We sell a rack enclosure, six units high, that holds four blades one above another and gives them power, cooling air and network links. Customers with large databases want four processors in one machine, so we need a full-width blade server for it.

1. Volume: 4,000 a year.
2. Slot: 422 mm wide, 51.5 mm between shelves. Two fixed studs on the shelf, 4 mm thick and 2.5 mm high, stand 21.5 mm either side of the middle, 9 mm behind the seated blade's front face.
3. Depth: the rearmost connector ends 600 mm behind the front face, on a board whose top is 9.4 mm above the shelf. Nothing stands more than 20 mm ahead of the front face.
4. Contents: four LGA 1567 processors of 130 W, 32 DDR3 modules of 5 W, a 4 W buffer chip for every two modules, two network adapters, and a drive cache with its battery.
5. Drives: four, in our carriers. Each needs a bay 78 x 17 mm and 115 mm deep, and swaps singly from the front. A filler closes an empty bay; it pulls out with 30 N at most and withstands a 100 N push.
6. Power: 12 V, 90 A at most.
7. Air: the enclosure draws 50 l/s from front to rear, at up to 35 °C. Processor cases stay at or below 69 °C.
8. Swapping: one person, from the front, without tools, with the enclosure running. The connectors take up to 600 N in all, in or out, over the last 5 mm. Neither hand may need more than 70 N, and 70 N against a jam must do no damage.
9. Radio noise: no air inlet over 5 mm across; the front edge is earthed to the shelf above.
10. Mass: 18 kg at most, fully loaded.
11. Cover: ours, supplied separately with a memory air baffle. Its underside is 49 mm above the shelf.
12. Maker: a sheet-metal and electronics shop that assembles by hand. Its largest die press gives 60 tonnes.

## Design

**What the brief comes down to**

- Heat: processors 520 W, memory 160 W, buffers 64 W, and about 85 W in regulators, chipset and adapters. With drives and converter losses I take 900 W, which is 900 / 12 = 75 A.
- Air: 50 l/s carries 1.2 x 1,005 x 0.05 = 60 W per kelvin, so it warms by 15 K.
- Seating: 600 N, or 300 N for each hand's mechanism.
- Height: 49 mm from shelf to cover, of which the board's top takes the first 9.4 mm.

**Decisions**

1. **Four processors stand in one row.** Each then gets air that no other processor has warmed. With two rows of two, and a quarter of the air over each front processor, the rear pair would get air 130 / 15 = 9 K warmer, which the 69 °C limit can't spare. The row sets the sink's width: the tray is 416 mm wide inside, and four sinks of 99 mm leave 20 mm for gaps and a centre rib.

2. **Memory sockets interlock in staggered pairs.** A socket is 144 mm long with its latch housings. Two rows end to end would take 288 mm, but only about 230 mm lies between the drive cages and the processor sinks. One row of sockets with one row of buffers fails on width: 413 / 16 = 25.8 mm for each buffer, and a buffer's sink clip is 26.8 mm wide. So the pairs stand 25 mm apart, alternately forward and back by 41 mm, with each buffer in the space at the end of its pair. With the buffers' clip anchors the field is 199 mm long.

3. **Drives lie side by side, raised 14 mm above the board.** Two stacks of two would fit under the cover, but each would shut off the air across some 80 mm, nearly the width of a processor sink. Raised in one layer, the drives leave a channel under the whole row. The console socket, lamps and buttons sit there on the main board. Each bay ends in a folded stop 16 mm wide, 115 mm in, beside the drive's socket. Folded straight up from the floor, its 1 mm bend radius would fill the last millimetre of the bay at the foot. So the stop's tongue is slit free and falls 1.3 mm before it turns up, which puts the bend below the bay.

4. **The faceplate breathes through its lower half.** Holes of 3.9 mm on a staggered 5 x 4.25 mm grid make the field 56% open. After room for screws and sockets, 251 holes remain, or 30 cm². At 50 l/s the air passes them at about 17 m/s, which loads the enclosure's fans. Before release the pressure loss must be set against the fans' curve, which the buyer must supply; if the flow falls short, the field, which has no room for more holes, needs hexagonal ones: at 3.9 mm across flats they would make it 62% open.

5. **Two levers seat the blade.** Thumbs can't give 600 N. Jackscrews of 0.5 mm pitch would need 15 turns for the same stroke. Each lever pivots 32 mm from the middle, with its hub in the 3 mm between shelf and tray.
   - Open, a heel lies across the stud's path. Closing brings a claw round behind the stud and draws the blade in by about 7.7 mm.
   - The thumbscrew is 71.5 mm from the pivot. The stud's arm is 10.5 mm at home and about 12.5 mm with 5 mm to go, so the hand gives 300 x 12.5 / 71.5 = 52 N. Pushing out takes about 46 N. Friction, taken as 0.2 at stud and pivot, raises the first figure to a little over 60 N. The skids' drag under 18 kg, 0.2 x 177 = 35 N, makes it about 66 N, before any drag from the earthing strip.
   - A captive thumbscrew locks each lever to the faceplate, and a wave washer holds it where it is put.
   - The levers are cast zinc, since claw, heel, web and handle are one shape at several levels.

6. **The tray is 1 mm galvanised steel.** It takes about 0.29 m² of sheet, or 2.3 kg; 1.5 mm sheet would add over 1 kg. Twelve embossed skids, 3 mm deep, carry the blade and keep its weight off the levers. A 2 mm doubler holds the lever pivots. Ten rubber bumpers support the board when modules are pressed in.

7. **Processor sinks have zipped fins on copper.** An extrusion needs gaps of a tenth of the fin height. With 1 mm fins 24.5 mm high, that gives 29 fins across 99 mm. Stamped 0.3 mm aluminium at 2 mm pitch gives 50 and about 0.20 m² of surface. The 3.8 mm copper base spreads the heat to them. Two shoulder screws seat on posts, so only the springs set the load: 26.7 N/mm x 5.5 mm = 147 N each.

8. **Small chips get extruded aluminium sinks.** A wire clip holds each buffer sink; sprung push pins hold the regulator and chipset sinks.

9. **A spring strip earths the front edge.** It is 0.05 mm stainless steel, slit into fingers, and hooks into slots in the faceplate's top rail. Free, it reaches 52.6 mm, so the shelf presses it by 1.1 mm.

10. **Fillers are moulded in flame-retardant PC-ABS and nickel plated.** The catch is part of the moulding: hooking its paddle with a finger draws the barb out and pulls the filler in the same movement. A plain steel plate would need a separate catch.

**Making**

- Tray, faceplate and cage floors: turret punch and press brake. Blanking the tray in one stroke would take about 2,160 mm x 1 mm x 300 MPa = 650 kN, over the 60 tonne press. These fold from 1 mm sheet with a 1 mm inside radius.
- Doubler, cage lids and centre rib: laser, with the lids and rib then folded.
- Dividers, backplates and sink bases: blanked. Backplane brackets and finger strip: progressive dies.
- Levers: die cast with draft, then drilled, reamed and painted.
- Fillers: 1.8 mm walls, 0.5° draft, open below, with a slide for the front.
- Small sinks: sawn from extrusion. Clips: bent on a wire bender.
- Bought: sockets, connectors, chips, processor loading mechanisms, screws, standoffs, rivets, springy washers and latches.

**Assembly**

1. Weld the doubler to the tray; press in standoffs and pivot nuts; stick in the insulator and bumpers.
2. Populate the main board, with backplates, loading mechanisms, small sinks and clips.
3. Lower the board in; fit the rib, screws and posts.
4. Rivet the cages and screw them down; add the backplanes and battery board.
5. Fit the faceplate with its strip and battery cover, then the levers.
6. Fit the processors, their sinks and the adapters.
7. Slide in the fillers and test.

**Check against the brief**

| Need | Verdict |
|---|---|
| 1 Volume | The processes suit it; the shop's hours for some 16 blades a working day are still to be worked out |
| 2 Slot | Met: 420 mm wide, body 50 mm high; the claws meet the studs |
| 3 Depth | Met: 600 mm to the rear, knobs 16.5 mm ahead, board top at 9.4 mm |
| 4 Contents | Places for all are met; the board's circuit is unfinished |
| 5 Drives | Bays missed in three of the four: the side wall's 1 mm bend radius fills one lower corner. Before the cages are released, the buyer must confirm that the carriers clear this bend, or the walls must be redrawn to free the corner while the floor still carries the carrier's edge. The left wall can't just move out, as its lid has only 0.3 mm to the tray. The model still has these bends. Filler to be tested: estimated pull 13 N. Its 100 N push isn't shown: the bending of the stop's 1 mm tongue must be worked out |
| 6 Power | Met: 75 A |
| 7 Air | To be tested, both flow and case temperature |
| 8 Swapping | Hand force to be measured: 52 N in and 46 N out, but about 66 N with friction, too near 70 N to call met. If it is over, the levers must be longer. A 70 N jam is to be tested. For live swapping the board needs an inrush limiter, which isn't in the model yet |
| 9 Radio noise | Inlets met: 3.9 mm. Earthing to be tested |
| 10 Mass | To be weighed; estimated 8.8 kg without drives, modules and cover |
| 11 Cover | Met: the highest part under it, an adapter sink, stops 1.3 mm below it |
| 12 Maker | Press met: the heaviest blank, the sink base, takes about 400 mm x 3.8 mm x 200 MPa = 300 kN, or 31 tonnes. Castings, mouldings and extrusions must be bought in |

**Weak spots**

- I estimate the processor case at about 69 °C, so there is no margin. The fast inlet air makes this the first test. Above 69 °C, the sink's copper base must give way to a vapour chamber.
- The blade must not run without its cover and baffle, or air will bypass the fins.
- At 70 N the lever's thin hub carries about 480 N at the stud with the lever closed. Its blends are generous, but it needs a load test.
- The model shows no circuit on the board yet. Supply, management, serial and drive lines, the other fast lanes, video and USB are still to be laid, and the low-voltage supply copper is still to be checked.
- Nothing is sealed against liquid.

design.py (build123d, millimetres) builds the pieces and their assembly, and ends with product, the parts list, where each made piece names the folder of its shop programs. Its other words: bodies: what moves as one, the first standing still; joins: how the copies of a body hold; joints: a tree, each at 0 in the pose drawn; after: joints that move first; holds_by: the pair that keeps a setting, or hand, or load; stops: copies that meet at the end of a range; springs: their two ends; order: each copy with the way it comes from, and how far; show: about six seconds of the product at work; stands: false if it is held, hung or bolted down; mounted: what a wall, door or bench holds; comes_out: pulls right out; part_of: the larger machine; limbs: a latch, tab or flap that bends as part of its piece; yearly: how many are made in a year; spec: the ratings, loads, sizes and flows of such a product; tools: tool points with their payload. Part 1 of 2:

FILE: design.py
"""Full-width four-socket blade server, without cover, memory modules or drives."""
from math import radians, tan

from build123d import *


# Sheet steel and its fasteners
T, BEND_R = 1, 1
M3, M3_CLEAR, BOARD_HOLE, CLINCH_M3, CLINCH_M4 = 3, 3.2, 3.5, 4.2, 5.4
COLLAR_H, SINK_D, SINK_DEPTH, WASHER_T = 1.1, 4.6, 0.7, 0.8
KNURL = 0.09  # stands on a clinch shank for the teeth that the sheet flows into

# Tray and faceplate
WIDTH, HEIGHT, LENGTH = 420, 50, 588
TRAY_Z, WALL_TOP = 3, 42
WALL_X = WIDTH / 2 - T
RAIL_DEPTH, RAIL_CHAMFER = 23, 3.2
SIDE_SCREWS_Y, SIDE_SCREW_Z = (9, 18), 16
TRAY_TABS_X, TRAY_TAB_Z, LIP_TOP = (-93.5, 93.5, 121.5), 10, 7.5  # the first two lie behind the levers
SKIDS, SKID_D = [(x, y) for x in (-170, 0, 170) for y in (100, 246, 400, 550)], 12  # the blade slides and stands on these, not on its levers
COVER_SLOTS_Y = (45.5, 474)
VENT_D, VENT_PITCH, VENT_ROW, VENT_Z, VENT_COUNT, LAMP_HOLE = 3.9, 5, 4.25, 8.5, (82, 4), 3.3
SIDE_VENTS = [(x, VENT_Z + row * VENT_ROW) for x, row in ((202.5, 4), (205, 5), (205, 7), (202.5, 8))]
LATCH_NOTCH_W, LATCH_ROOT, LATCH_LIP = 20, 8.5, 3.5
RAIL_SLOTS, RAIL_SLOT_PITCH, RAIL_SLOT = 29, 14.29, (5.6, 2)
STRIP_Y, STRIP_SPAN, STRIP_T, STRIP_SLIT = 11.4, 6.4, 0.05, 0.5
FILM_T = 0.25

# Ejector levers; the left one is drawn about its pivot
PIVOT_X, PIVOT_Y, PIVOT_D, PIVOT_HEAD_Z = 32, 10, 6, 0.9
WAVE_T, WAVE_GAP = 0.5, 0.7  # the wave washer is drawn flat, and springs across its gap
PIVOTS, PIVOT_HOLE, DOUBLER, DOUBLER_T = [(-PIVOT_X, PIVOT_Y), (PIVOT_X, PIVOT_Y)], 4.2, (140, 34), 2
LEVER_H, LEVER_T, LEVER_Z, HUB_H, SWING = 12.5, 4, 0.2, 2.6, 90
WEB_R, CLAW_R = 6, 1.8  # blends of the web, and of the roots of claw and heel
THUMB_X, THUMB_Z, FERRULE_D = 103.5, 7.5, 5.5

# Main board
BOARD_W, BOARD_FRONT, BOARD_REAR, BOARD_T, BOARD_Z = 413, 7, 590, 2.4, 7
TOP = BOARD_Z + BOARD_T
CARD_T = 1.6

# Drive cages, each drawn about its first divider; a bay takes a 2.5 inch drive (SFF-8201, 69.85 x 100.45 x 15) in its carrier,
# whose stop leaves the drive's plug 0.3 short of the bottom of its socket
BAY_W, BAY_H, BAY_PITCH, BAY_DEPTH = 78, 17, 82.8, 115
CAGES_X, POST_H = (-125.1, 49.3), 14
CAGE_Z = TOP + POST_H
BAY_Z = CAGE_Z + T
LID_Z = BAY_Z + BAY_H
BAY_OFFSETS = (-BAY_PITCH / 2, BAY_PITCH / 2)
BAYS_X = [x + dx for x in CAGES_X for dx in BAY_OFFSETS]
BAY_STOP = (-34, -18)  # a tab beside the socket, from the bay's middle
STOP_ROOT, STOP_FALL, STOP_SLIT = 107, 1.3, 1.2  # its tongue falls before it turns up, so that the bend lies below the bay
CAGE_HALF, BATTERY_WALL, BATTERY_DEPTH, WALL_FRONT = (BAY_PITCH + BAY_W) / 2, 146.7, 93, 6.5
DIVIDERS_X = [*CAGES_X, CAGES_X[1] + BAY_PITCH]
DIVIDER_Y, DIVIDER_TAB, DIVIDER_OFFSET = 52, 39, (BAY_PITCH - BAY_W - T) / 2
RIVETS_Y = (28.5, 76)
CAGE_TAB_X, CAGE_TAB_Z, WALL_TAB = 76.5, 17, (152.5, 34)
LEFT_POSTS = [(-73.5, 45), (73.5, 45)]
RIGHT_POSTS = [(-73.5, 45), (75, 45), (140, 45), (140, 78), (116, 138)]
WINDOW, WINDOW_Y, BATTERY_WINDOW, BATTERY_WINDOW_AT = (54, 45), 69.5, (38, 34), (114, 64)
LID_REAR, LID_NOTCH_Y, LID_NOTCH_W = 116, 108, 54
BACKPLANE_Y, BRACKET_Y, BRACKET_W, BACKPLANE_TABS = 120.4, 123.4, 162, ((-63.5, 14), (-34.5, 14), (0, 24), (34.5, 14), (63.5, 14))
BACKPLANE_SCREW_X, BACKPLANE_SCREW_Z, FOOT_X, FOOT_Y = 72, 33, 74, 130
PLUG_X, PLUG_Y, PLUG_W = 5, 129, 22
SAS_X, SAS_Z = 4.8, BAY_Z + 4  # a drive's plug lies off its middle (SFF-8223)
LABEL_X, LABEL_W, LABEL_T, LABEL_GUIDE_Y, LABEL_HEAD, LABEL_BRIDGE = -124, 13.5, 0.5, 64, 4, (24, 5, 3)
LABEL_Z, LABEL_SLOT, LABEL_BOW = BAY_Z - LABEL_BRIDGE[2], 1.2, 0.3
BLANK_W, BLANK_H, BLANK_WALL, BLANK_DRAFT = BAY_W - 0.6, BAY_H - 0.6, 1.8, 0.5
POCKET_X, POCKET_DEPTH, PADDLE_X, FLEXURE_X, ARM_END = 14.5, 11, (28.5, 37.2), 24, 37
CATCH_Y, CATCH, BARB, BARB_H = 34.5, 8, 1.4, 6  # the barb's window in the bay's right wall
GASKET, GASKET_AT, GASKET_SEAT = (59, 5, 1.5), (-7.5, 17), 0.4

# Battery bay, open over its whole width and height
COVER_X, COVER_W, COVER_H, COVER_LATCH_X, COVER_Z = 135, 60.5, 19, 177, BAY_Z + BAY_H / 2
RAISED_Z = CAGE_Z + 10
RAISED_SCREWS, RAISED_THUMB = [(139.5, 140), (139.5, 112.5), (194.5, 138.5), (201, 100.5)], (139.5, 131)
RISER_AT, RISER_SIZE, BATTERY_SOCKET_AT = (197, 120), (8, 22), (164.5, 110.5)
BATTERY_PINS = [(145.5, 102), (191, 102)]
HOLDER_X, HOLDER_Y, HOLDER_RIVETS = 168, 157.5, [(-8, -7), (8, -7)]

# Front panel parts
CONSOLE_X, CONSOLE_Z, CONSOLE_SHELL, CONSOLE_JACK = 159.5, TOP + 4, (24, 6), 15.5
LAMPS_X, BUTTONS_X, LAMP_Z = (129, 135.5), (185, 193), TOP + 2.6

# Memory field: DDR3 sockets (JEDEC MO-269, 240 contacts at 1.0) in staggered pairs, a buffer in line with each pair
GROUPS, GROUP_PITCH, PAIR_PITCH = 8, 50, 10.2
REAR_PAIR, FRONT_PAIR, FRONT_BUFFER_Y, REAR_BUFFER_Y = (-185, 267), (-160, 226), 169.5, 325.5
DIMM_L, DIMM_KEY, CACHE_L, CACHE_AT, LATCH_OUT, LATCH_Z = 133.35, 12, 82, (-37.9, 70), 2.9, 4
REAR_COLOURS, FRONT_COLOURS = ("Black", "White", "Yellow", "Blue"), ("White", "Black", "Blue", "Yellow")
SLOTS = [(x + GROUP_PITCH * (i // 2) + PAIR_PITCH * (i % 2 - 0.5), y, turn, colours[i % 4])
         for (x, y), turn, colours in ((REAR_PAIR, 0, REAR_COLOURS), (FRONT_PAIR, 180, FRONT_COLOURS)) for i in range(2 * GROUPS)]
BUFFERS = [(x + GROUP_PITCH * i, y) for x, y in ((REAR_PAIR[0], FRONT_BUFFER_Y), (FRONT_PAIR[0], REAR_BUFFER_Y)) for i in range(GROUPS)]
CHIP_H, BUFFER_SINK, BUFFER_BASE, CLIP_SLOT, CLIP_D = 2.2, (23, 19, 22.5), 3, 2, 1.2
ANCHOR = (7, 17.5)
ANCHORS = [(x + s * ANCHOR[0], y + s * ANCHOR[1]) for x, y in BUFFERS for s in (-1, 1)]
CLIP_KINK_Y, CLIP_KINK, CLIP_FREE = 5, 10, 22  # each leg rises from a kink, which is bent further than it sits: 5 N at each hook
CLIP_HOOK = 3.5  # each end turns up beyond its anchor
CLIP_HALF = [(x, y, max(0, y - CLIP_KINK_Y) * tan(radians(CLIP_KINK)) + up) for x, y, up in ((-12.8, 0, 0), (-12.8, CLIP_KINK_Y, 0), (-12.8, 14, 0), (9, 18, 0), (9, 18, CLIP_HOOK))]
CLIP_PATH = [(-x, -y, z) for x, y, z in CLIP_HALF[::-1]] + CLIP_HALF
CLIP_Z, CELL_AT = CHIP_H + BUFFER_BASE + CLIP_D / 2, (-115, 141)

# Processors (LGA 1567) and their sinks
CPUS = [(x, 404.5) for x in (-157.5, -53.3, 53.3, 157.5)]
SINK_W, SINK_L, BASE_T, BASE_Z = 99, 87, 3.8, 19.2
FIN_Z, FIN_T, FIN_PITCH, MIDDLE_H, SIDE_H, MIDDLE_FINS, SIDE_FINS = BASE_Z + BASE_T, 0.3, 2, 24.5, 21, 38, 6
SINK_SCREW, SCREW_GAP = (43.5, 9), 12
SINK_SCREWS = [(x + s * SINK_SCREW[0], y + s * SINK_SCREW[1]) for x, y in CPUS for s in (-1, 1)]
SHORT_L, LONG_L = (SINK_L - SCREW_GAP) / 2 - SINK_SCREW[1], (SINK_L - SCREW_GAP) / 2 + SINK_SCREW[1]
FIN_TOPS = {SINK_L: [(3, 7.5), (9.5, 15), (18, 69), (72, 77.5), (79.5, 84)], SHORT_L: [(1, 5), (7, 21.5), (23.5, SHORT_L - 1)], LONG_L: [(1, 5), (7, 19), (21, 39.5), (41.5, LONG_L - 1)]}
SPRING_WIRE, SPRING_D, SPRING_L, SPRING_FREE, BACKPLATE_T, SINK_POST_H = 1.6, 9, 17, 22.5, 2, 8
SINK_SEAT, SINK_THREAD = BOARD_Z - BACKPLATE_T + SINK_POST_H, 4
PACKAGE, PACKAGE_Z, PACKAGE_KEY_Y, LID, FLANGE_Z = (49.2, 56.6), 4.5, 18, (40, 46), 7.4
FRAME, FRAME_T, LOAD_PLATE_T, CRANK_Y, CRANK_Z, LOAD_ARM_X = (78, 86), 1.5, 1.2, -38, 7, 29.5
FRAME_HOLES = [(i * 34, j * 37) for i in (-1, 1) for j in (-1, 1)]
FRAME_SCREWS = [(x + dx, y + dy) for x, y in CPUS for dx, dy in FRAME_HOLES]
RIB_FRONT, RIB_REAR, RIB_TOP, RIB_FOOT = 348, 459, 43, 11
RIB_SCREWS = [(6.5, RIB_FRONT + RIB_FOOT / 2), (6.5, RIB_REAR - RIB_FOOT / 2)]

# Regulators, chipset and adapters
REGULATORS, REGULATOR_PIN, CHIPSET, CHIPSET_PIN, PIN_HOLE, LOW_BASE = [(x, 474) for x in (-177.5, -75.5, 9, 139.5)], 24.5, (74.5, 526), 29, 3.2, 2.5
PIN_SPRING_WIRE, PIN_SPRING_D, PIN_SPRING_L, PIN_SPRING_FREE = 0.6, 4.8, 11, 16
PUSH_PINS = [(x + s * dx, y) for (x, y), dx in [*[(at, REGULATOR_PIN) for at in REGULATORS], (CHIPSET, CHIPSET_PIN)] for s in (-1, 1)]
CARDS, CARD_W, CARD_L, STACK_H = [(-196, 497.5), (3.5, 497.5)], 186, 93, 25
CARD_Z = TOP + STACK_H
CARD_SCREWS, CONTROLLER_AT, BRIDGE_AT, STACK_AT, STACK_SIZE = [(7, 10.5), (164, 10.5), (64, 74)], (98, 42.5), (165, 73.5), (165, 42), (14, 44)
CARD_POSTS = [(x + dx, y + dy) for x, y in CARDS for dx, dy in CARD_SCREWS]
POWER_AT, GUIDE_AT, FABRIC_AT = (198.5, 585), (-3.2, 575), [(-90, 582), (110, 582)]
PEG_D, GUIDE_PEGS, CONSOLE_PEGS = 2.2, [(GUIDE_AT[0], GUIDE_AT[1] + dy) for dy in (-14, 6)], [(CONSOLE_X + s * CONSOLE_JACK, 11.5) for s in (-1, 1)]
SOCKET_PEGS = [(x, y + s * card / 2) for x, y, card in [*[(x, y, DIMM_L) for x, y, *_ in SLOTS], (*CACHE_AT, CACHE_L)] for s in (-1, 0, 1)]  # board locks

# Where the main board is screwed to the tray
BOARD_SCREWS = [(x, y) for y, xs in ((16, (-120, -60, 60, 201)), (45, (40,)), (353, (-200, -105, 105, 200)), (453, (-200, -105, 105, 200)), (580, (-200, -20, 20, 182))) for x in xs]
CAGE_POSTS = [(cage + x, y) for cage, posts in zip(CAGES_X, (LEFT_POSTS, RIGHT_POSTS)) for x, y in posts]
BRACKET_FEET = [(x + s * FOOT_X, FOOT_Y) for x in CAGES_X for s in (-1, 1)]
STANDOFFS = BOARD_SCREWS + RIB_SCREWS + BRACKET_FEET + CAGE_POSTS + CARD_POSTS
BUMPERS, BUMPER_D = [(97.5 * i, y) for i in range(-2, 3) for y in (210, 283)], 10  # carry the board under the memory sockets

# Screws in the faceplate, as x and z
FACE_SCREWS = [(CAGES_X[0] - CAGE_TAB_X, CAGE_TAB_Z), (CAGES_X[0] + CAGE_TAB_X, CAGE_TAB_Z), (CAGES_X[1] - CAGE_TAB_X, CAGE_TAB_Z),
               *[(x, TRAY_TAB_Z) for x in TRAY_TABS_X], (CAGES_X[1] + WALL_TAB[0], WALL_TAB[1])]
FACE_NUTS = [(-THUMB_X, THUMB_Z), (THUMB_X, THUMB_Z)]

ON = (Align.CENTER, Align.CENTER, Align.MIN)
UNDER = (Align.CENTER, Align.CENTER, Align.MAX)
FORWARD, REARWARD = Rot(90, 0, 0), Rot(-90, 0, 0)


# ---------- Features that several pieces share ----------

def block(x, y, z):
    """A box between two values on each axis."""
    return Solid.make_box(abs(x[1] - x[0]), abs(y[1] - y[0]), abs(z[1] - z[0])).moved(Pos(min(x), min(y), min(z)))


def bent(plane, middle, span, t=T, radius=BEND_R + T / 2):
    """Bent sheet: its middle line lies in the plane, and it runs between two values on the third axis."""
    along = Vector(*map(abs, plane.z_dir))
    with BuildPart() as sheet:
        with BuildSketch(Plane(along * min(span), plane.x_dir, plane.z_dir)):
            with BuildLine():
                FilletPolyline(*middle, radius=radius)
            trace(line_width=t)
        extrude(amount=abs(span[1] - span[0]), dir=along)
    return sheet.part


def turned(*steps):
    """A round piece along z, from (diameter, z) corners."""
    with BuildPart() as piece:
        with BuildSketch(Plane.XZ):
            with BuildLine():
                Polyline(*[(d / 2, z) for d, z in steps], close=True)
            make_face()
        revolve(axis=Axis.Z)
    return piece.part


def tube(outer, bore, low, high):
    return turned((bore, low), (outer, low), (outer, high), (bore, high))


def countersink():
    return turned((0, 0), (SINK_D, 0), (M3_CLEAR, -SINK_DEPTH), (M3_CLEAR, -T), (0, -T))


def cross_recess(size, z, depth):
    return [block((-a / 2, a / 2), (-b / 2, b / 2), (z - depth, z)) for a, b in ((size, size / 4), (size / 4, size))]


def collars(places):
    """Drawn M3 collars, rising along z from each place on the sheet."""
    with Locations(*places):
        Cylinder(M3 / 2 + T / 2, COLLAR_H, align=ON)
        Cylinder(M3 / 2, 2 * COLLAR_H, mode=Mode.SUBTRACT)


def slab(w, length, h):
    with BuildPart() as piece:
        Box(w, length, h, align=ON)
    return piece.part


# ---------- Tray and faceplate ----------

TRAY_COLLARS = [Pos(s * (WALL_X - T), y, SIDE_SCREW_Z) * Rot(0, -90 * s, 0) for s in (-1, 1) for y in SIDE_SCREWS_Y] + [Pos(x, 2 * T, TRAY_TAB_Z) * REARWARD for x in TRAY_TABS_X]


def make_tray():
    wall, floor = WALL_X - T / 2, TRAY_Z + T / 2
    with BuildPart() as tray:
        add(bent(Plane.XZ, [(-wall, WALL_TOP), (-wall, floor), (wall, floor), (wall, WALL_TOP)], (T + BEND_R, LENGTH)))  # the walls begin behind the bends of the faceplate's ears
        add(block((3.5 - WALL_X, WALL_X - 3.5), (0, 4.5), (0, 10)), mode=Mode.SUBTRACT)
        for span in ((5 - WALL_X, -THUMB_X - 4), (4 - THUMB_X, THUMB_X - 4), (THUMB_X + 4, WALL_X - 5)):  # a lip laps the faceplate, but for its two nuts
            add(bent(Plane.YZ, [(6, floor), (1.5 * T, floor), (1.5 * T, LIP_TOP)], span))
        add([block((x - 4.5, x + 4.5), (T, 2 * T), (LIP_TOP, TRAY_TAB_Z + 4.5)) for x in TRAY_TABS_X])
        collars(TRAY_COLLARS)
        with BuildSketch(Plane.XY.offset(TRAY_Z)):
            with Locations(*STANDOFFS):
                Circle(CLINCH_M3 / 2)
            with Locations(*PIVOTS):
                Circle(PIVOT_HOLE / 2)
        extrude(amount=T, mode=Mode.SUBTRACT)
        with BuildSketch(Plane.YZ):  # the cover's pins drop in and slide forward
            with Locations(*[(y, WALL_TOP) for y in COVER_SLOTS_Y]):
                Polygon((4, 0), (0, 0), (0, -2.5), (-5, -2.5), (-5, -6), (4, -6), align=None)
        extrude(amount=WIDTH / 2, both=True, mode=Mode.SUBTRACT)
        for z, mode in ((TRAY_Z, Mode.ADD), (TRAY_Z + T, Mode.SUBTRACT)):
            with Locations(*at(SKIDS, z)):
                Cone(SKID_D / 2, SKID_D / 2 + TRAY_Z, TRAY_Z, align=UNDER, mode=mode)
    return tray.part


def make_doubler():
    """Spot welded to the tray's floor; it holds the pivot nuts and spreads the levers' load."""
    with BuildPart() as plate:
        with BuildSketch():
            with Locations((0, 4)):
                RectangleRounded(*DOUBLER, 3, align=(Align.CENTER, Align.MIN))
            with Locations(*PIVOTS, *STANDOFFS):
                Circle(CLINCH_M4 / 2, mode=Mode.SUBTRACT)
        extrude(amount=DOUBLER_T)
    return plate.part


def make_insulator():
    with BuildPart() as film:
        with BuildSketch():
            with Locations((0, LENGTH)):
                RectangleRounded(BOARD_W, LENGTH - DOUBLER[1] - 5, 3, align=(Align.CENTER, Align.MAX))
            with Locations(*STANDOFFS):
                Circle(3, mode=Mode.SUBTRACT)
            with Locations(*BUMPERS):
                Circle(BUMPER_D / 2 + 1, mode=Mode.SUBTRACT)
        extrude(amount=FILM_T)
    return film.part


def vent_holes():
    """The staggered vent field, less the holes that would come near another opening."""
    keep_clear = [(x, z, 3.8, 3.8) for x, z in FACE_SCREWS + FACE_NUTS] + [(x, LAMP_Z, 2.5, 2.5) for x in LAMPS_X + BUTTONS_X]
    keep_clear += [(CONSOLE_X, CONSOLE_Z, CONSOLE_JACK + 3.2, 4), (LABEL_X, LABEL_Z, LABEL_W / 2 + 1.3, 1.5), (COVER_LATCH_X, LABEL_Z, 4, 0)]
    columns, rows = VENT_COUNT
    grid = [((i - (columns - 1 - j % 2) / 2) * VENT_PITCH, VENT_Z + j * VENT_ROW) for j in range(rows) for i in range(columns - j % 2)]
    return [(x, z) for x, z in grid if all(abs(x - a) > w + VENT_D / 2 or abs(z - b) > h + VENT_D / 2 for a, b, w, h in keep_clear)] + SIDE_VENTS


FACE_SINKS = [Pos(x, 0, z) * FORWARD for x, z in FACE_SCREWS] + [Pos(s * WIDTH / 2, y, SIDE_SCREW_Z) * Rot(0, 90 * s, 0) for s in (-1, 1) for y in SIDE_SCREWS_Y]

def make_faceplate():
    rail, ear, flat, ear_top = HEIGHT - T / 2, WIDTH / 2 - T / 2, WIDTH / 2 - T - BEND_R, HEIGHT - 5.5
    with BuildPart() as plate:
        add(bent(Plane.YZ, [(T / 2, TRAY_Z), (T / 2, rail - RAIL_CHAMFER), (T / 2 + RAIL_CHAMFER, rail), (RAIL_DEPTH, rail)], (-flat, flat)))
        add(bent(Plane.XY, [(-ear, RAIL_DEPTH), (-ear, T / 2), (ear, T / 2), (ear, RAIL_DEPTH)], (TRAY_Z, ear_top)))
        with BuildSketch(Plane.YZ.offset(WALL_X), Plane.YZ.offset(-WIDTH / 2)):
            Polygon((4, ear_top), (RAIL_DEPTH, ear_top), (RAIL_DEPTH, HEIGHT), (6, HEIGHT), (4, HEIGHT - 2), align=None)
        extrude(amount=T)
        with BuildSketch(Plane.XZ):
            with Locations(*[(x, BAY_Z + BAY_H / 2) for x in BAYS_X]):
                Rectangle(BAY_W, BAY_H)
            with Locations((COVER_X + COVER_W / 2, COVER_Z)):  # mouth of the battery bay
                Rectangle(COVER_W, BAY_H)
            with Locations((LABEL_X, LABEL_Z)):  # a curved slot bows the label tab across its width, so that it slides at about 1 N
                ends, middle = LABEL_SLOT / 2, LABEL_T - LABEL_BOW - LABEL_SLOT / 2
                SlotArc(Edge.make_three_point_arc((-LABEL_W / 2, ends), (0, middle), (LABEL_W / 2, ends)), LABEL_SLOT)
            with Locations((CONSOLE_X, CONSOLE_Z)):
                RectangleRounded(CONSOLE_SHELL[0] + 0.6, CONSOLE_SHELL[1] + 0.6, 1.5)
            with Locations(*FACE_NUTS, *[(CONSOLE_X + s * CONSOLE_JACK, CONSOLE_Z) for s in (-1, 1)]):
                Circle(CLINCH_M3 / 2)
            with Locations(*vent_holes()):
                Circle(VENT_D / 2)
            with Locations(*[(x, LAMP_Z) for x in LAMPS_X + BUTTONS_X]):
                Circle(LAMP_HOLE / 2)
        extrude(amount=-T, mode=Mode.SUBTRACT)
        with BuildSketch(Plane.XY.offset(HEIGHT)):
            with Locations((0, STRIP_Y)):
                with GridLocations(RAIL_SLOT_PITCH, STRIP_SPAN + RAIL_SLOT[1], RAIL_SLOTS, 2):
                    Rectangle(*RAIL_SLOT)
            with Locations((0, STRIP_Y + STRIP_SPAN / 2)):  # notch for the cover's latch, with a lip turned down at each side
                Rectangle(LATCH_NOTCH_W, RAIL_DEPTH, align=(Align.CENTER, Align.MIN))
        extrude(amount=-T, mode=Mode.SUBTRACT)
        for s in (-1, 1):
            lip = [(s * LATCH_NOTCH_W / 2, rail), (s * LATCH_ROOT, rail), (s * (LATCH_ROOT - LATCH_LIP), rail - LATCH_LIP)]
            add(bent(Plane.XZ, lip, (STRIP_Y + STRIP_SPAN / 2 + 1.5, RAIL_DEPTH)))
        with Locations(*FACE_SINKS):
            add(countersink(), mode=Mode.SUBTRACT)
    return plate.part

STRIP_L, STRIP_TAB = (RAIL_SLOTS - 1) * RAIL_SLOT_PITCH + 4.6, 4.6
STRIP_LEG, STRIP_FLANK, STRIP_RADII = STRIP_SPAN / 2 + 0.2, 40, (0.45, 0.45, 3, 0.45, 0.45)


def make_finger_strip():
    """An arch slit into fingers; under every third one two tabs hook round the rail."""
    hook, knee = -T - 0.25, 0.6
    apex = knee + STRIP_LEG * tan(radians(STRIP_FLANK))
    half = [(-STRIP_LEG + 1.1, hook), (-STRIP_LEG, hook), (-STRIP_LEG, knee)]
    with BuildPart() as strip:
        add(bent(Plane.YZ, [*half, (0, apex), *[(-y, z) for y, z in half[::-1]]], (-STRIP_L / 2, STRIP_L / 2), STRIP_T, STRIP_RADII))
        with GridLocations(RAIL_SLOT_PITCH, 0, RAIL_SLOTS - 1, 1):
            Box(RAIL_SLOT_PITCH - STRIP_TAB, 10, 3, align=UNDER, mode=Mode.SUBTRACT)
        with GridLocations(RAIL_SLOT_PITCH / 3, 0, 3 * (RAIL_SLOTS - 1), 1):
            Box(STRIP_SLIT, 5, 5, align=ON, mode=Mode.SUBTRACT)
    return strip.part


# ---------- Ejector levers ----------

LEVER_SCREW = Pos(PIVOT_X - THUMB_X, -PIVOT_Y - LEVER_T / 2, THUMB_Z - LEVER_Z) * FORWARD


def washer_seat():
    depth = PIVOT_HEAD_Z + WAVE_GAP - LEVER_Z
    return turned((0, 0), (12.6, 0), (12.4, depth), (0, depth))


def lever_casting():
    """Handle, and under the tray a hub with a claw and a heel for the enclosure's catch, a 4 mm stud 10.5 inboard of the pivot.
    Open, the heel lies across the stud's path and the claw clear of it; closing, the claw comes round behind the stud and draws the blade in."""
    pad, grip, back = -PIVOT_Y - LEVER_T / 2, -PIVOT_Y - 9.5, -PIVOT_Y - LEVER_T / 2
    with BuildPart() as lever:
        with BuildSketch():
            with BuildLine():
                FilletPolyline((-80, pad), (-58, pad), (-54, grip), (back, grip), (back, -PIVOT_Y - 0.5), radius=(3, 3, 7))
            trace(line_width=LEVER_T)
            with BuildLine():  # the handle's back swells toward its root
                FilletPolyline((-46, grip - 0.1), (back - 1.4, grip + 1.4), (back - 1.4, -PIVOT_Y - 0.5), radius=6.5)
            trace(line_width=LEVER_T - 0.4)
            with Locations((-28, grip - LEVER_T / 2)):  # seat for a badge
                Rectangle(16, 0.6, mode=Mode.SUBTRACT)
        extrude(amount=LEVER_H, taper=1)
        with BuildSketch() as hub:  # hub, claw and heel lie under the tray; their web reaches out to the handle, as cast zinc needs
            knee, rear_root, waist = (-19, -4), (-22, grip + 2.5), (-5, -PIVOT_Y)
            Polygon((0, 0), (-4.5, 6.5), knee, rear_root, (-32, grip + 2), (-24, grip), (back - 2, grip + 2), waist, (2.5, -11.7), align=None)
            fillet([hub.vertices().sort_by_distance(corner)[0] for corner in (knee, rear_root, waist)], WEB_R)
            Circle(8)
            SlotCenterPoint((8.5, 4), (12.5, 4), 6)
            SlotCenterPoint((2, -6.5), (2.5, -9.3), 5)
            fillet([hub.vertices().sort_by_distance(root)[0] for root in ((8, 1), (4.5, -6.5))], CLAW_R)
        extrude(amount=HUB_H, taper=2)
        Cylinder(6.5, TRAY_Z - LEVER_Z, align=ON)  # the wave washer keeps this boss against the tray
        add(washer_seat(), mode=Mode.SUBTRACT)
    return lever.part


def make_left_lever():
    with BuildPart() as lever:
        add(lever_casting())
        Cylinder(PIVOT_D / 2 + 0.05, 10, mode=Mode.SUBTRACT)
        with Locations(LEVER_SCREW):
            Cylinder(FERRULE_D / 2, 10, mode=Mode.SUBTRACT)
    return lever.part


def make_right_lever():
    return make_left_lever().mirror(Plane.YZ)


# ---------- Drive cages ----------

def divider_slots(dividers):
    with Locations(*[(x + s * DIVIDER_OFFSET, y) for x in dividers for s in (-1, 1) for y in (DIVIDER_Y, DIVIDER_Y - s * DIVIDER_TAB)]):
        Rectangle(T + 0.3, 5.4)
    with Locations(*[(x, y) for x in dividers for y in RIVETS_Y]):
        Circle(1.3)


def cage_collars(tabs):
    return [Pos(x, 2 * T, CAGE_TAB_Z - CAGE_Z) * REARWARD for x in tabs]


def cage_floor(right, right_rear, tabs, dividers, posts):
    """A channel whose walls guide the carriers, with tabs for the faceplate and a stop behind each bay."""
    rear, top = BAY_DEPTH - 2.5, T + BAY_H - BEND_R
    with BuildPart() as floor:
        add(block((-CAGE_HALF + 2.5, right - 2.5), (T, rear), (0, T)))
        for x, s, end in ((-CAGE_HALF, -1, rear), (right, 1, right_rear)):
            add(bent(Plane.XZ, [(x - 4 * s, T / 2), (x + s * T / 2, T / 2), (x + s * T / 2, top)], (WALL_FRONT, end)))
        for x in tabs:
            inner = x - 6 * x / abs(x)
            add(block((inner, 1.2 * x), (0, 4.5), (0, T)), mode=Mode.SUBTRACT)
            add(bent(Plane.YZ, [(5, T / 2), (1.5 * T, T / 2), (1.5 * T, CAGE_TAB_Z - CAGE_Z - 4.5)], (x - 4.5, x + 4.5)))
            add(block((inner, x * 1.02), (4.5, 5), (0, T)))
        for x in BAY_OFFSETS:
            stop = [x + dx for dx in BAY_STOP]
            add(block((stop[0] - STOP_SLIT, stop[1] + STOP_SLIT), (STOP_ROOT - 1, BAY_DEPTH), (0, T)), mode=Mode.SUBTRACT)
            add(bent(Plane.YZ, [(STOP_ROOT - 2, T / 2), (STOP_ROOT, T / 2), (BAY_DEPTH + T / 2, T / 2 - STOP_FALL), (BAY_DEPTH + T / 2, 13)], stop))
        collars(cage_collars(tabs))
        with BuildSketch():
            divider_slots(dividers)
        extrude(amount=T, mode=Mode.SUBTRACT)
        with Locations(*[(x, y, T) for x, y in posts]):
            add(countersink(), mode=Mode.SUBTRACT)
    return floor.part


def make_left_cage_floor():
    length, w, h = LABEL_BRIDGE
    with BuildPart() as floor:
        add(cage_floor(CAGE_HALF, BAY_DEPTH - 2.5, (-CAGE_TAB_X, CAGE_TAB_X), [0], LEFT_POSTS))
        with BuildSketch(Plane.XZ.offset(-LABEL_GUIDE_Y)) as bridge:  # guides the label tab
            with Locations((LABEL_X - CAGES_X[0], T)):
                Trapezoid(length, h, 45, rotation=180, align=(Align.CENTER, Align.MIN))
        hollow = extrude(bridge.sketch, amount=w / 2, both=True, mode=Mode.PRIVATE)
        add(Pos(0, 0, -T) * hollow)
        add(hollow, mode=Mode.SUBTRACT)
        with Locations((CAGE_HALF, CATCH_Y, T + BAY_H / 2)):
            Box(4 * T, CATCH, CATCH, mode=Mode.SUBTRACT)
    return floor.part


WALL_COLLAR = Pos(WALL_TAB[0], 2 * T, WALL_TAB[1] - CAGE_Z) * REARWARD


def cam_notch():  # room for the cam of the battery cover's latch
    return Pos(COVER_LATCH_X - CAGES_X[1], 0) * block((-8, 8), (0, 4), (0, T))


def make_right_cage_floor():
    wall, tab_z = BATTERY_WALL + T / 2, WALL_TAB[1] - CAGE_Z
    with BuildPart() as floor:
        add(cage_floor(BATTERY_WALL, BATTERY_DEPTH, (-CAGE_TAB_X,), [0, BAY_PITCH], RIGHT_POSTS[:-1]))
        add(bent(Plane.XY, [(wall, WALL_FRONT + 1), (wall, 1.5 * T), (WALL_TAB[0] + 4.5, 1.5 * T)], (tab_z - 4.5, tab_z + 4.5)))
        collars([WALL_COLLAR])
        with Locations((-CAGES_X[1], 0)):  # shelf for the battery board
            add([block((134, BOARD_W / 2), (BATTERY_DEPTH + 2, 146), (0, T)), block((HOLDER_X - 13, HOLDER_X + 13), (146, HOLDER_Y - 3), (0, T))])
        with BuildSketch(Plane(origin=(-CAGES_X[1], 0, 0))):
            with Locations(*RAISED_SCREWS, RAISED_THUMB):
                Circle(CLINCH_M3 / 2)
            with Locations(*BATTERY_PINS):
                Circle(M3 / 2)
            with Locations(*[(HOLDER_X + x, HOLDER_Y + y) for x, y in HOLDER_RIVETS]):
                Circle(1.3)
            with Locations(RISER_AT):
                Rectangle(RISER_SIZE[0] + 3, RISER_SIZE[1] + 3)
            with Locations((165, 103)):
                Rectangle(6, 4)
            with Locations((175, 80)):  # earthing tongue
                RectangleRounded(9, 6, 1.5)
                Rectangle(6, 3, align=(Align.MIN, Align.CENTER), mode=Mode.SUBTRACT)
        extrude(amount=T, mode=Mode.SUBTRACT)
        add(cam_notch(), mode=Mode.SUBTRACT)
        with Locations((*RIGHT_POSTS[-1], T)):
            add(countersink(), mode=Mode.SUBTRACT)
    return floor.part


def hems(w, length):
    """Four hems turned back over the edges of a window."""
    r = 0.8
    with BuildPart() as piece:
        for turn, edge, span in ((0, w / 2, length - 13), (180, w / 2, length - 13), (90, length / 2, w - 19), (270, length / 2, w - 19)):
            with BuildSketch(Plane.XZ.rotated((0, 0, turn))):
                with BuildLine():
                    root = Line((edge + 1, T / 2), (edge - 0.5, T / 2))
                    curl = JernArc(root @ 1, root % 1, r + T / 2, -180)
                    Line(curl @ 1, curl @ 1 + (4, 0))
                trace(line_width=T)
            extrude(amount=span / 2, both=True)
    return piece.part


def cage_lid(outline, skirts, dividers, windows, posts):
    """A plate with skirts over the floor's walls, hemmed windows, and a way for the driver to each post."""
    with BuildPart() as lid:
        with BuildSketch() as plan:
            Polygon(*outline, align=None)
            with Locations(*[(x, LID_NOTCH_Y) for x in BAY_OFFSETS]):
                Rectangle(LID_NOTCH_W, 20, align=(Align.CENTER, Align.MIN), mode=Mode.SUBTRACT)
            fillet([v for v in plan.vertices() if v.Y > BATTERY_DEPTH - 1 and -CAGE_HALF + 2 < v.X < CAGE_HALF + 10 and abs(v.X - CAGE_HALF) > 0.1], 2)
            for at, size in windows:
                with Locations(at):
                    RectangleRounded(*size, 5, mode=Mode.SUBTRACT)
        extrude(amount=T)
        for x, rear in skirts:
            s, out = x / abs(x), 1.5 * T + 0.2
            add(bent(Plane.XZ, [(x - 2 * s, T / 2), (x + out * s, T / 2), (x + out * s, -7)], (WALL_FRONT + 2, rear - 3)))
        for at, size in windows:
            with Locations(at):
                add(hems(*size))
        with BuildSketch():
            divider_slots(dividers)
            for x, y in posts:
                reach = next((2 * wall - x for wall, _ in skirts if abs(wall - x) < 8), None)
                if reach:
                    SlotCenterPoint(((x + reach) / 2, y), (x, y), 8.5)
                else:
                    add(Pos(x, y) * Circle(4.5, mode=Mode.PRIVATE))
        extrude(amount=10, both=True, mode=Mode.SUBTRACT)
    return lid.part


BAY_WINDOWS = [((x, WINDOW_Y), WINDOW) for x in BAY_OFFSETS]


def make_left_cage_lid():
    edge = CAGE_HALF - 1.5
    return cage_lid([(-edge, T), (edge, T), (edge, LID_REAR), (-edge, LID_REAR)], [(-CAGE_HALF, LID_REAR + 3), (CAGE_HALF, LID_REAR + 3)], [0], BAY_WINDOWS, LEFT_POSTS)


def make_right_cage_lid():
    left, right, step = -CAGE_HALF + 1.5, BATTERY_WALL - 1.5, 87
    outline = [(left, T), (right, T), (right, BATTERY_DEPTH), (step, BATTERY_DEPTH), (step, LID_NOTCH_Y), (BAY_PITCH / 2, LID_NOTCH_Y), (BAY_PITCH / 2, LID_REAR), (left, LID_REAR)]
    windows = [*BAY_WINDOWS, (BATTERY_WINDOW_AT, BATTERY_WINDOW)]
    return cage_lid(outline, [(-CAGE_HALF, LID_REAR + 3), (BATTERY_WALL, BATTERY_DEPTH + 3)], [0, BAY_PITCH], windows, RIGHT_POSTS[:-1]) - cam_notch()


def make_divider():
    with BuildPart() as divider:
        with BuildSketch() as plan:
            Rectangle(2 * (DIVIDER_Y - WALL_FRONT), BAY_H)
            with Locations((0, 0), (DIVIDER_TAB, 0)):
                Rectangle(5, BAY_H + 2 * T)
            fillet([v for v in plan.vertices() if abs(v.Y) > BAY_H / 2 + 0.1 or abs(v.X) > DIVIDER_TAB + 3], 0.5)
            with GridLocations(2 * (DIVIDER_Y - CATCH_Y), 0, 2, 1):  # a window for the blank's barb, either way round
                RectangleRounded(CATCH, CATCH, 0.5, mode=Mode.SUBTRACT)
        extrude(amount=T / 2, both=True)
    return divider.part


def make_backplane_bracket():
    top, wall, half = LID_Z + T / 2, BRACKET_Y + T / 2, BRACKET_W / 2
    with BuildPart() as bracket:
        add(bent(Plane.YZ, [(LID_REAR + 0.5, top), (wall, top), (wall, TOP + T / 2), (FOOT_Y + 4.5, TOP + T / 2)], (-half, half)))
        with BuildSketch(Plane.XY.offset(LID_Z)):
            with Locations(*[(x, LID_NOTCH_Y + 0.5) for x in BAY_OFFSETS]):
                RectangleRounded(LID_NOTCH_W - 1, 11, 2, align=(Align.CENTER, Align.MIN))
        extrude(amount=T)
        for x, w in BACKPLANE_TABS:
            add(block((x - w / 2 - 1, x + w / 2 + 1), (BACKPLANE_Y - CARD_T - 0.2, BACKPLANE_Y + 0.2), (LID_Z, HEIGHT)), mode=Mode.SUBTRACT)
        with BuildSketch(Plane.XZ.offset(-BRACKET_Y)):  # way for the air and the plug
            Rectangle(2 * FOOT_X - 14, 2 * (BAY_Z + 2))
            with Locations((PLUG_X, 0)):
                Rectangle(PLUG_W + 2, 70)
            with Locations((-BACKPLANE_SCREW_X, BACKPLANE_SCREW_Z), (BACKPLANE_SCREW_X, BACKPLANE_SCREW_Z)):
                Circle(CLINCH_M3 / 2)
        extrude(amount=-20, mode=Mode.SUBTRACT)
        with Locations((-FOOT_X, FOOT_Y, TOP), (FOOT_X, FOOT_Y, TOP)):
            Cylinder(1.7, 4, mode=Mode.SUBTRACT)
    return bracket.part


HOLDER_DIMPLES = [Pos(x, -T, 11) * FORWARD for x in (-8, 6)]


def make_card_holder():
    """Stands behind the battery board and holds the tail of an optional flash card."""
    with BuildPart() as holder:
        add(bent(Plane.YZ, [(-11, T / 2), (-T / 2, T / 2), (-T / 2, 19.5), (7.5, 19.5)], (-13, 13)))
        add(bent(Plane.XY, [(-15, -6), (-15, -T / 2), (15, -T / 2), (15, -6)], (8, 16.5)))  # the side flanges clear the memory latches
        with Locations(*HOLDER_RIVETS):
            Cylinder(1.3, 4, mode=Mode.SUBTRACT)
        with BuildSketch(Plane.XZ):
            with Locations((-1.5, 10.5)):
                SlotOverall(10, 3.6, rotation=90)
        extrude(amount=T, mode=Mode.SUBTRACT)
        with Locations(*HOLDER_DIMPLES):
            add(countersink(), mode=Mode.SUBTRACT)
    return holder.part


def make_battery_cover():
    """Lies on the faceplate above and below the mouth; its turned ends go into the mouth and locate it."""
    left, right = 0.2 + T / 2, COVER_W - 0.2 - T / 2
    with BuildPart() as cover:
        add(block((2.5, COVER_W - 2.5), (-T, 0), (-COVER_H / 2, COVER_H / 2)))
        add(bent(Plane.XY, [(left, 6), (left, -T / 2), (right, -T / 2), (right, 6)], (0.2 - BAY_H / 2, BAY_H / 2 - 0.2)))
        with BuildSketch(Plane.XZ):
            with Locations((COVER_LATCH_X - COVER_X, 0)):
                Circle(FERRULE_D / 2)
            with Locations((23, -2)):
                with GridLocations(4.2, 0, 6, 1):
                    Circle(1.5)
        extrude(amount=T, mode=Mode.SUBTRACT)
    return cover.part


def make_label_tab():
    rear = BACKPLANE_Y - CARD_T
    with BuildPart() as tab:
        with BuildSketch() as plan:
            with Locations((0, rear)):
                Rectangle(LABEL_W, rear + 5, align=(Align.CENTER, Align.MAX))
                Rectangle(22, LABEL_HEAD, align=(Align.CENTER, Align.MAX))
            fillet(plan.vertices(), 0.8)
        extrude(amount=LABEL_T)
    return tab.part


BLANK_PLAN = [(2.5 - BLANK_W / 2, 0), (POCKET_X, 0), (POCKET_X, POCKET_DEPTH), (FLEXURE_X, POCKET_DEPTH), (FLEXURE_X, ARM_END + 2.5), (BLANK_W / 2, ARM_END + 2.5), (BLANK_W / 2, BAY_DEPTH - 3),
              (BLANK_W / 2 - 1, BAY_DEPTH), (1 - BLANK_W / 2, BAY_DEPTH), (-BLANK_W / 2, BAY_DEPTH - 3), (-BLANK_W / 2, 3), (2.5 - BLANK_W / 2, 3)]
BLANK_REAR_GAPS = [(0, BLANK_W - 8, 1.2), (SAS_X, 46, 9)]  # middle, width and height: over the stop's bend, and over the drive socket
BLANK_FOOT, BARB_Y, BARB_Z = 0.8, CATCH_Y - CATCH / 2 + 0.5, (BAY_H - BARB_H) / 2
BARB_PLAN = [(BLANK_W / 2 - 1, BARB_Y), (BLANK_W / 2 + BARB, BARB_Y), (BLANK_W / 2 + BARB, BARB_Y + 1), (BLANK_W / 2 - 1, ARM_END)]

def make_drive_blank():
    """A plated shell, open below. Its catch rocks on the finger pocket's back wall: a finger that hooks the paddle draws the barb out of its window."""
    side, (tip, edge), w = BLANK_W / 2 - 0.3, PADDLE_X, BLANK_WALL
    with BuildPart() as blank:
        with BuildSketch():
            Polygon(*BLANK_PLAN, align=None)
            Polygon((tip, -0.5), (edge, -0.5), (edge, POCKET_DEPTH + w), (side, BARB_Y), (side, ARM_END), (side - w, ARM_END), (side - w, BARB_Y), (edge - w, POCKET_DEPTH + w),
                    (FLEXURE_X - 1, POCKET_DEPTH + w), (FLEXURE_X - 1, POCKET_DEPTH), (edge - w, POCKET_DEPTH), (edge - w, w - 0.5), (tip, w - 0.5), align=None)
            with Locations((-34.5, 0), (7, 0)):
                Rectangle(1, 0.8, mode=Mode.SUBTRACT)
        extrude(amount=BLANK_H, taper=BLANK_DRAFT)
        with BuildSketch(Plane.XY.offset(BARB_Z)):
            Polygon(*BARB_PLAN, align=None)
        extrude(amount=BARB_H, taper=BLANK_DRAFT)
        with BuildPart(mode=Mode.SUBTRACT) as hollow:
            with BuildSketch():
                Polygon(*BLANK_PLAN, align=None)
                offset(amount=-w, kind=Kind.INTERSECTION)
            extrude(amount=BLANK_H - w, taper=BLANK_DRAFT)
            fillet([line for line in hollow.edges() if line.center().Z > 1], 0.6)
        for x, width, height in BLANK_REAR_GAPS:  # beside the socket the rear wall bears on the stop, down to its foot
            with BuildSketch():
                with Locations((x, BAY_DEPTH)):
                    Rectangle(width, 8)
            extrude(amount=height, taper=3, mode=Mode.SUBTRACT)
        with BuildSketch(Plane.XZ):  # clears the bend at the foot of the bay's wall
            with GridLocations(BLANK_W, 0, 2, 1):
                Rectangle(BLANK_FOOT, BLANK_FOOT, rotation=45)
        extrude(amount=-BAY_DEPTH, mode=Mode.SUBTRACT)
        add(block((POCKET_X - 0.5, FLEXURE_X), (0.2, POCKET_DEPTH + 0.5), (0, 1.5)))
        with Locations((*GASKET_AT, BLANK_H)):
            Box(GASKET[0] + 0.4, GASKET[1] + 0.4, GASKET_SEAT, align=UNDER, mode=Mode.SUBTRACT)
        with BuildSketch(Plane.XZ.offset(1)):  # two dots where a carrier has its lamps
            with Locations((11, BLANK_H / 2)):
                with GridLocations(0, 7, 1, 2):
                    Circle(0.9)
        extrude(amount=-1.5, mode=Mode.SUBTRACT)
        with BuildSketch(Plane.XZ.offset(1)):  # the paddle's frame
            with Locations(((tip + edge) / 2, BLANK_H / 2)):
                Rectangle(edge - tip - 2.4, BLANK_H - 2.4)
        extrude(amount=-0.9, mode=Mode.SUBTRACT)
    return blank.part


# ---------- Boards ----------

def board(outline, holes, t=CARD_T):
    with BuildPart() as piece:
        with BuildSketch() as plan:
            Polygon(*outline, align=None)
            fillet(plan.vertices(), 1)
            for d, places in holes.items():
                with Locations(*places):
                    Circle(d / 2, mode=Mode.SUBTRACT)
        extrude(amount=t)
    return piece.part


def make_main_board():
    half = BOARD_W / 2
    holes = {BOARD_HOLE: STANDOFFS, PIN_HOLE: PUSH_PINS, 4.6: SINK_SCREWS + FRAME_SCREWS, PEG_D: GUIDE_PEGS + CONSOLE_PEGS + SOCKET_PEGS}
    notches = [corner for x, y in PIVOTS for corner in ((x - 6, BOARD_FRONT), (x - 6, y + 6), (x + 6, y + 6), (x + 6, BOARD_FRONT))]  # clear the pivot nuts
    return board([(-half, BOARD_FRONT), *notches, (half, BOARD_FRONT), (half, BOARD_REAR), (-half, BOARD_REAR)], holes, BOARD_T)


def make_adapter_card():
    return board([(0, 0), (CARD_W, 0), (CARD_W, CARD_L), (0, CARD_L)], {BOARD_HOLE: CARD_SCREWS + [(18, 8), (178, 8), (5, CARD_L - 5)]})


def make_backplane():
    half, low, high, tail = BRACKET_W / 2 - 2, BAY_Z - 1, LID_Z - 1.2, 18
    tabs = [corner for x, w in BACKPLANE_TABS[::-1] for corner in ((x + w / 2, high), (x + w / 2, LID_Z + 0.9), (x - w / 2, LID_Z + 0.9), (x - w / 2, high))]
    outline = [(-half, low), (-12, low), (-12, tail), (20, tail), (20, low), (half, low), (half, high), *tabs, (-half, high)]
    return board(outline, {BOARD_HOLE: [(s * BACKPLANE_SCREW_X, BACKPLANE_SCREW_Z) for s in (-1, 1)]})


def make_battery_board():
    right = BOARD_W / 2
    return board([(133.5, 108.5), (196.5, 108.5), (196.5, 95.5), (right, 95.5), (right, 140), (200, 140), (200, 144.5), (133.5, 144.5)], {BOARD_HOLE: [*RAISED_SCREWS, RAISED_THUMB]})

# ---------- Cooling ----------
# Each sink lies straight on its chip, without the film of grease or adhesive between them

def comb(w, base, h, fins, fin, foot, top):
    """Section of an extruded sink; the outer fins' middles lie foot apart at the root and top apart at the tips."""
    with BuildSketch() as section:
        Rectangle(w, base, align=(Align.CENTER, Align.MIN))
        for i in range(fins):
            root, tip = [span * (i / (fins - 1) - 0.5) for span in (foot, top)]
            Polygon((root - fin / 2, base), (root + fin / 2, base), (tip + fin / 2, h), (tip - fin / 2, h), align=None)
    return section.sketch


def extruded_sink(length, section, pin=0):
    with BuildPart() as sink:
        with BuildSketch(Plane.XZ):
            add(section)
        extrude(amount=length / 2, both=True)
        if pin:
            with GridLocations(2 * pin, 0, 2, 1):
                Cylinder(PIN_HOLE / 2, 2 * LOW_BASE, mode=Mode.SUBTRACT)
    return sink.part


def make_buffer_sink():
    w, length, h = BUFFER_SINK
    with BuildPart() as sink:
        add(extruded_sink(length, comb(w, BUFFER_BASE, h, 7, 1, w - 1, w + 1)))
        add(block((-w, w), (-CLIP_SLOT / 2, CLIP_SLOT / 2), (BUFFER_BASE, h)), mode=Mode.SUBTRACT)
    return sink.part


def make_regulator_sink():
    return extruded_sink(28, comb(56, LOW_BASE, 18, 11, 1.1, 41, 41), REGULATOR_PIN)


def make_chipset_sink():
    return extruded_sink(44, comb(65, LOW_BASE, 17, 13, 1.1, 49.2, 49.2), CHIPSET_PIN)


def make_controller_sink():
    return extruded_sink(44, comb(44, 2, 9.5, 15, 1.2, 42.8, 42.8))


def make_bridge_sink():
    return extruded_sink(17, comb(18.5, 2, 9.5, 8, 1, 17.5, 17.5))


CLIP_R = 1.5


def make_sink_clip():
    with BuildPart() as clip:
        with BuildLine() as path:
            FilletPolyline(*CLIP_PATH, radius=CLIP_R)
        with BuildSketch(Plane(path.line @ 0, z_dir=path.line % 0)):
            Circle(CLIP_D / 2)
        sweep()
    return clip.part


def screw_plate(w, length, t, r, hole, more=()):
    with BuildPart() as plate:
        with BuildSketch():
            RectangleRounded(w, length, r)
            with Locations(SINK_SCREW, (-SINK_SCREW[0], -SINK_SCREW[1]), *more):
                Circle(hole / 2, mode=Mode.SUBTRACT)
        extrude(amount=t)
    return plate.part


def make_sink_base():
    return screw_plate(SINK_W, SINK_L, BASE_T, 2, 4.8)


def make_backplate():
    return screw_plate(SINK_W, FRAME[1], BACKPLATE_T, 6, CLINCH_M3, FRAME_HOLES)


def fin_stack(length, h, count):
    """Zipped fins, stacked along z; their flanges close the bottom and most of the top."""
    with BuildPart() as stack:
        with Locations(*[(0, 0, i * FIN_PITCH) for i in range(count)]):
            Box(length, h, FIN_T, align=Align.MIN)
        deep = (0, (count - 1) * FIN_PITCH + FIN_T)
        add([block((0, length), (0, FIN_T), deep), *[block(span, (h - FIN_T, h), deep) for span in FIN_TOPS[length]]])
    return stack.part


def make_middle_fins():
    return fin_stack(SINK_L, MIDDLE_H, MIDDLE_FINS)


def make_short_fins():
    return fin_stack(SHORT_L, SIDE_H, SIDE_FINS)


def make_long_fins():
    return fin_stack(LONG_L, SIDE_H, SIDE_FINS)


def make_sink_spring():
    return tube(SPRING_D, SPRING_D - 2 * SPRING_WIRE, 0, SPRING_L)


def make_pin_spring():
    return tube(PIN_SPRING_D, PIN_SPRING_D - 2 * PIN_SPRING_WIRE, 0, PIN_SPRING_L)


def make_centre_rib():
    with BuildPart() as rib:
        add(bent(Plane.XZ, [(0, RIB_TOP), (0, TOP + T / 2), (RIB_FOOT, TOP + T / 2)], (RIB_FRONT, RIB_REAR)))
        add(block((-T, RIB_FOOT), (RIB_FRONT + RIB_FOOT, RIB_REAR - RIB_FOOT), (0, TOP + 4)), mode=Mode.SUBTRACT)
        with Locations(*[(x, y, TOP) for x, y in RIB_SCREWS]):
            Cylinder(1.7, 4, mode=Mode.SUBTRACT)
    return rib.part


# ---------- Bought parts ----------

def make_pan_screw(length=6):
    with BuildPart() as screw:
        add(turned((0, -length), (2.3, -length), (M3, 0.4 - length), (M3, 0), (5.6, 0), (5.6, 1.1), (3.2, 2.4), (0, 2.4)))
        add(cross_recess(3, 2.4, 1.5), mode=Mode.SUBTRACT)
    return screw.part


def make_foot_screw():
    with BuildPart() as screw:
        add([Pos(0, 0, WASHER_T) * make_pan_screw(8), tube(6.2, 0, 0, WASHER_T)])
    return screw.part


def make_flat_screw():
    with BuildPart() as screw:
        add(turned((0, -4), (M3, -4), (M3, -SINK_DEPTH - 0.1), (SINK_D, 0), (0, 0)))
        add(cross_recess(2.4, 0, 1), mode=Mode.SUBTRACT)
    return screw.part


def clinch_nut(d, shank, body, h):
    return turned((d, -0.9), (shank + KNURL, -0.9), (shank + KNURL, 0), (body, 0), (body, h), (d, h))


def rivet(grip):
    return turned((1.5, 0.5), (5, 0.5), (5.6, 0), (2.5, 0), (2.5, -grip), (4.4, -grip), (4, -grip - 0.6), (1.5, -grip - 0.6))


def spacer(h):
    with BuildPart() as post:
        with BuildSketch():
            RegularPolygon(2.75, 6, major_radius=False)
        extrude(amount=h)
        Cylinder(M3 / 2, 6, align=UNDER)
        add(tube(M3, 0, h - 7, h), mode=Mode.SUBTRACT)
    return post.part


def make_pivot_screw():
    tip = TRAY_Z + 6
    with BuildPart() as screw:
        add(turned((0, 0.1), (12, 0.1), (12, PIVOT_HEAD_Z), (PIVOT_D, PIVOT_HEAD_Z), (PIVOT_D, TRAY_Z), (4, TRAY_Z), (4, tip), (0, tip)))
        add(cross_recess(3.6, 1.6, 1.5), mode=Mode.SUBTRACT)
    return screw.part


def make_ferrule():
    return turned((M3_CLEAR, -3), (FERRULE_D + KNURL, -3), (FERRULE_D + KNURL, 0), (6.5, 0), (6.5, 7), (M3_CLEAR, 7))


def knurled(steps, d, low, high, grooves):
    with BuildPart() as screw:
        add(turned(*steps))
        with Locations((0, 0, low)):
            with PolarLocations(d / 2, grooves):
                Box(0.45, 0.45, high - low, rotation=(0, 0, 45), align=ON, mode=Mode.SUBTRACT)
        add(cross_recess(0.45 * d, steps[-1][1], 1.5), mode=Mode.SUBTRACT)
    return screw.part


def make_thumb_screw():
    return knurled([(0, -7.5), (2.4, -7.5), (M3, -7.2), (M3, 7), (6.7, 7), (6.7, 5), (11, 5), (11, 11.9), (9.8, 12.5), (0, 12.5)], 11, 7, 12.5, 30)


def make_latch_housing():
    with BuildPart() as housing:
        with BuildSketch():
            with Locations((0, -3.5)):
                RectangleRounded(11, 18, 2)
        extrude(amount=2.5)
        Cylinder((FERRULE_D + KNURL) / 2, 0.9, align=UNDER)
        Cylinder(M3_CLEAR / 2, 10, mode=Mode.SUBTRACT)
    return housing.part


def make_latch_knob():
    return knurled([(0, -4), (M3, -4), (M3, 2.5), (9, 2.5), (9, 9.9), (7.8, 10.5), (0, 10.5)], 9, 3.5, 10.5, 30)


def make_latch_cam():
    """Upright, its two arms lie behind the faceplate above and below the battery bay's mouth."""
    with BuildPart() as cam:
        with BuildSketch(Plane.XY.offset(-2 * T)):
            RectangleRounded(6, BAY_H + 4, 1.5)
            Circle(M3 / 2, mode=Mode.SUBTRACT)
        extrude(amount=-1.5)
    return cam.part


def make_card_screw():
    return knurled([(0, -6), (M3, -6), (M3, 0), (6.5, 0), (6.5, 1), (5.5, 1), (5.5, 3), (7, 3), (7, 8), (6, 8.5), (0, 8.5)], 7, 3, 8.5, 16)


CLIP_GROOVE_Z = SINK_SEAT + 1.2  # the screw lifts further than its thread is long


def make_sink_screw():
    """Seats on its post, so that the spring sets the load; its upper step keeps the sink from lifting under a shock."""
    seat, step, head = SINK_SEAT, FIN_Z + 0.8, FIN_Z + SPRING_L
    groove = [(4.5, CLIP_GROOVE_Z), (3.2, CLIP_GROOVE_Z), (3.2, CLIP_GROOVE_Z + 0.65), (4.5, CLIP_GROOVE_Z + 0.65)]
    with BuildPart() as screw:
        add(turned((0, seat - SINK_THREAD), (M3, seat - SINK_THREAD), (M3, seat), (4.5, seat), *groove, (4.5, step), (5.4, step), (5.4, head), (9.5, head), (9.5, head + 1.8), (8, head + 2.5), (0, head + 2.5)))
        add(cross_recess(4, head + 2.5, 2), mode=Mode.SUBTRACT)
    return screw.part
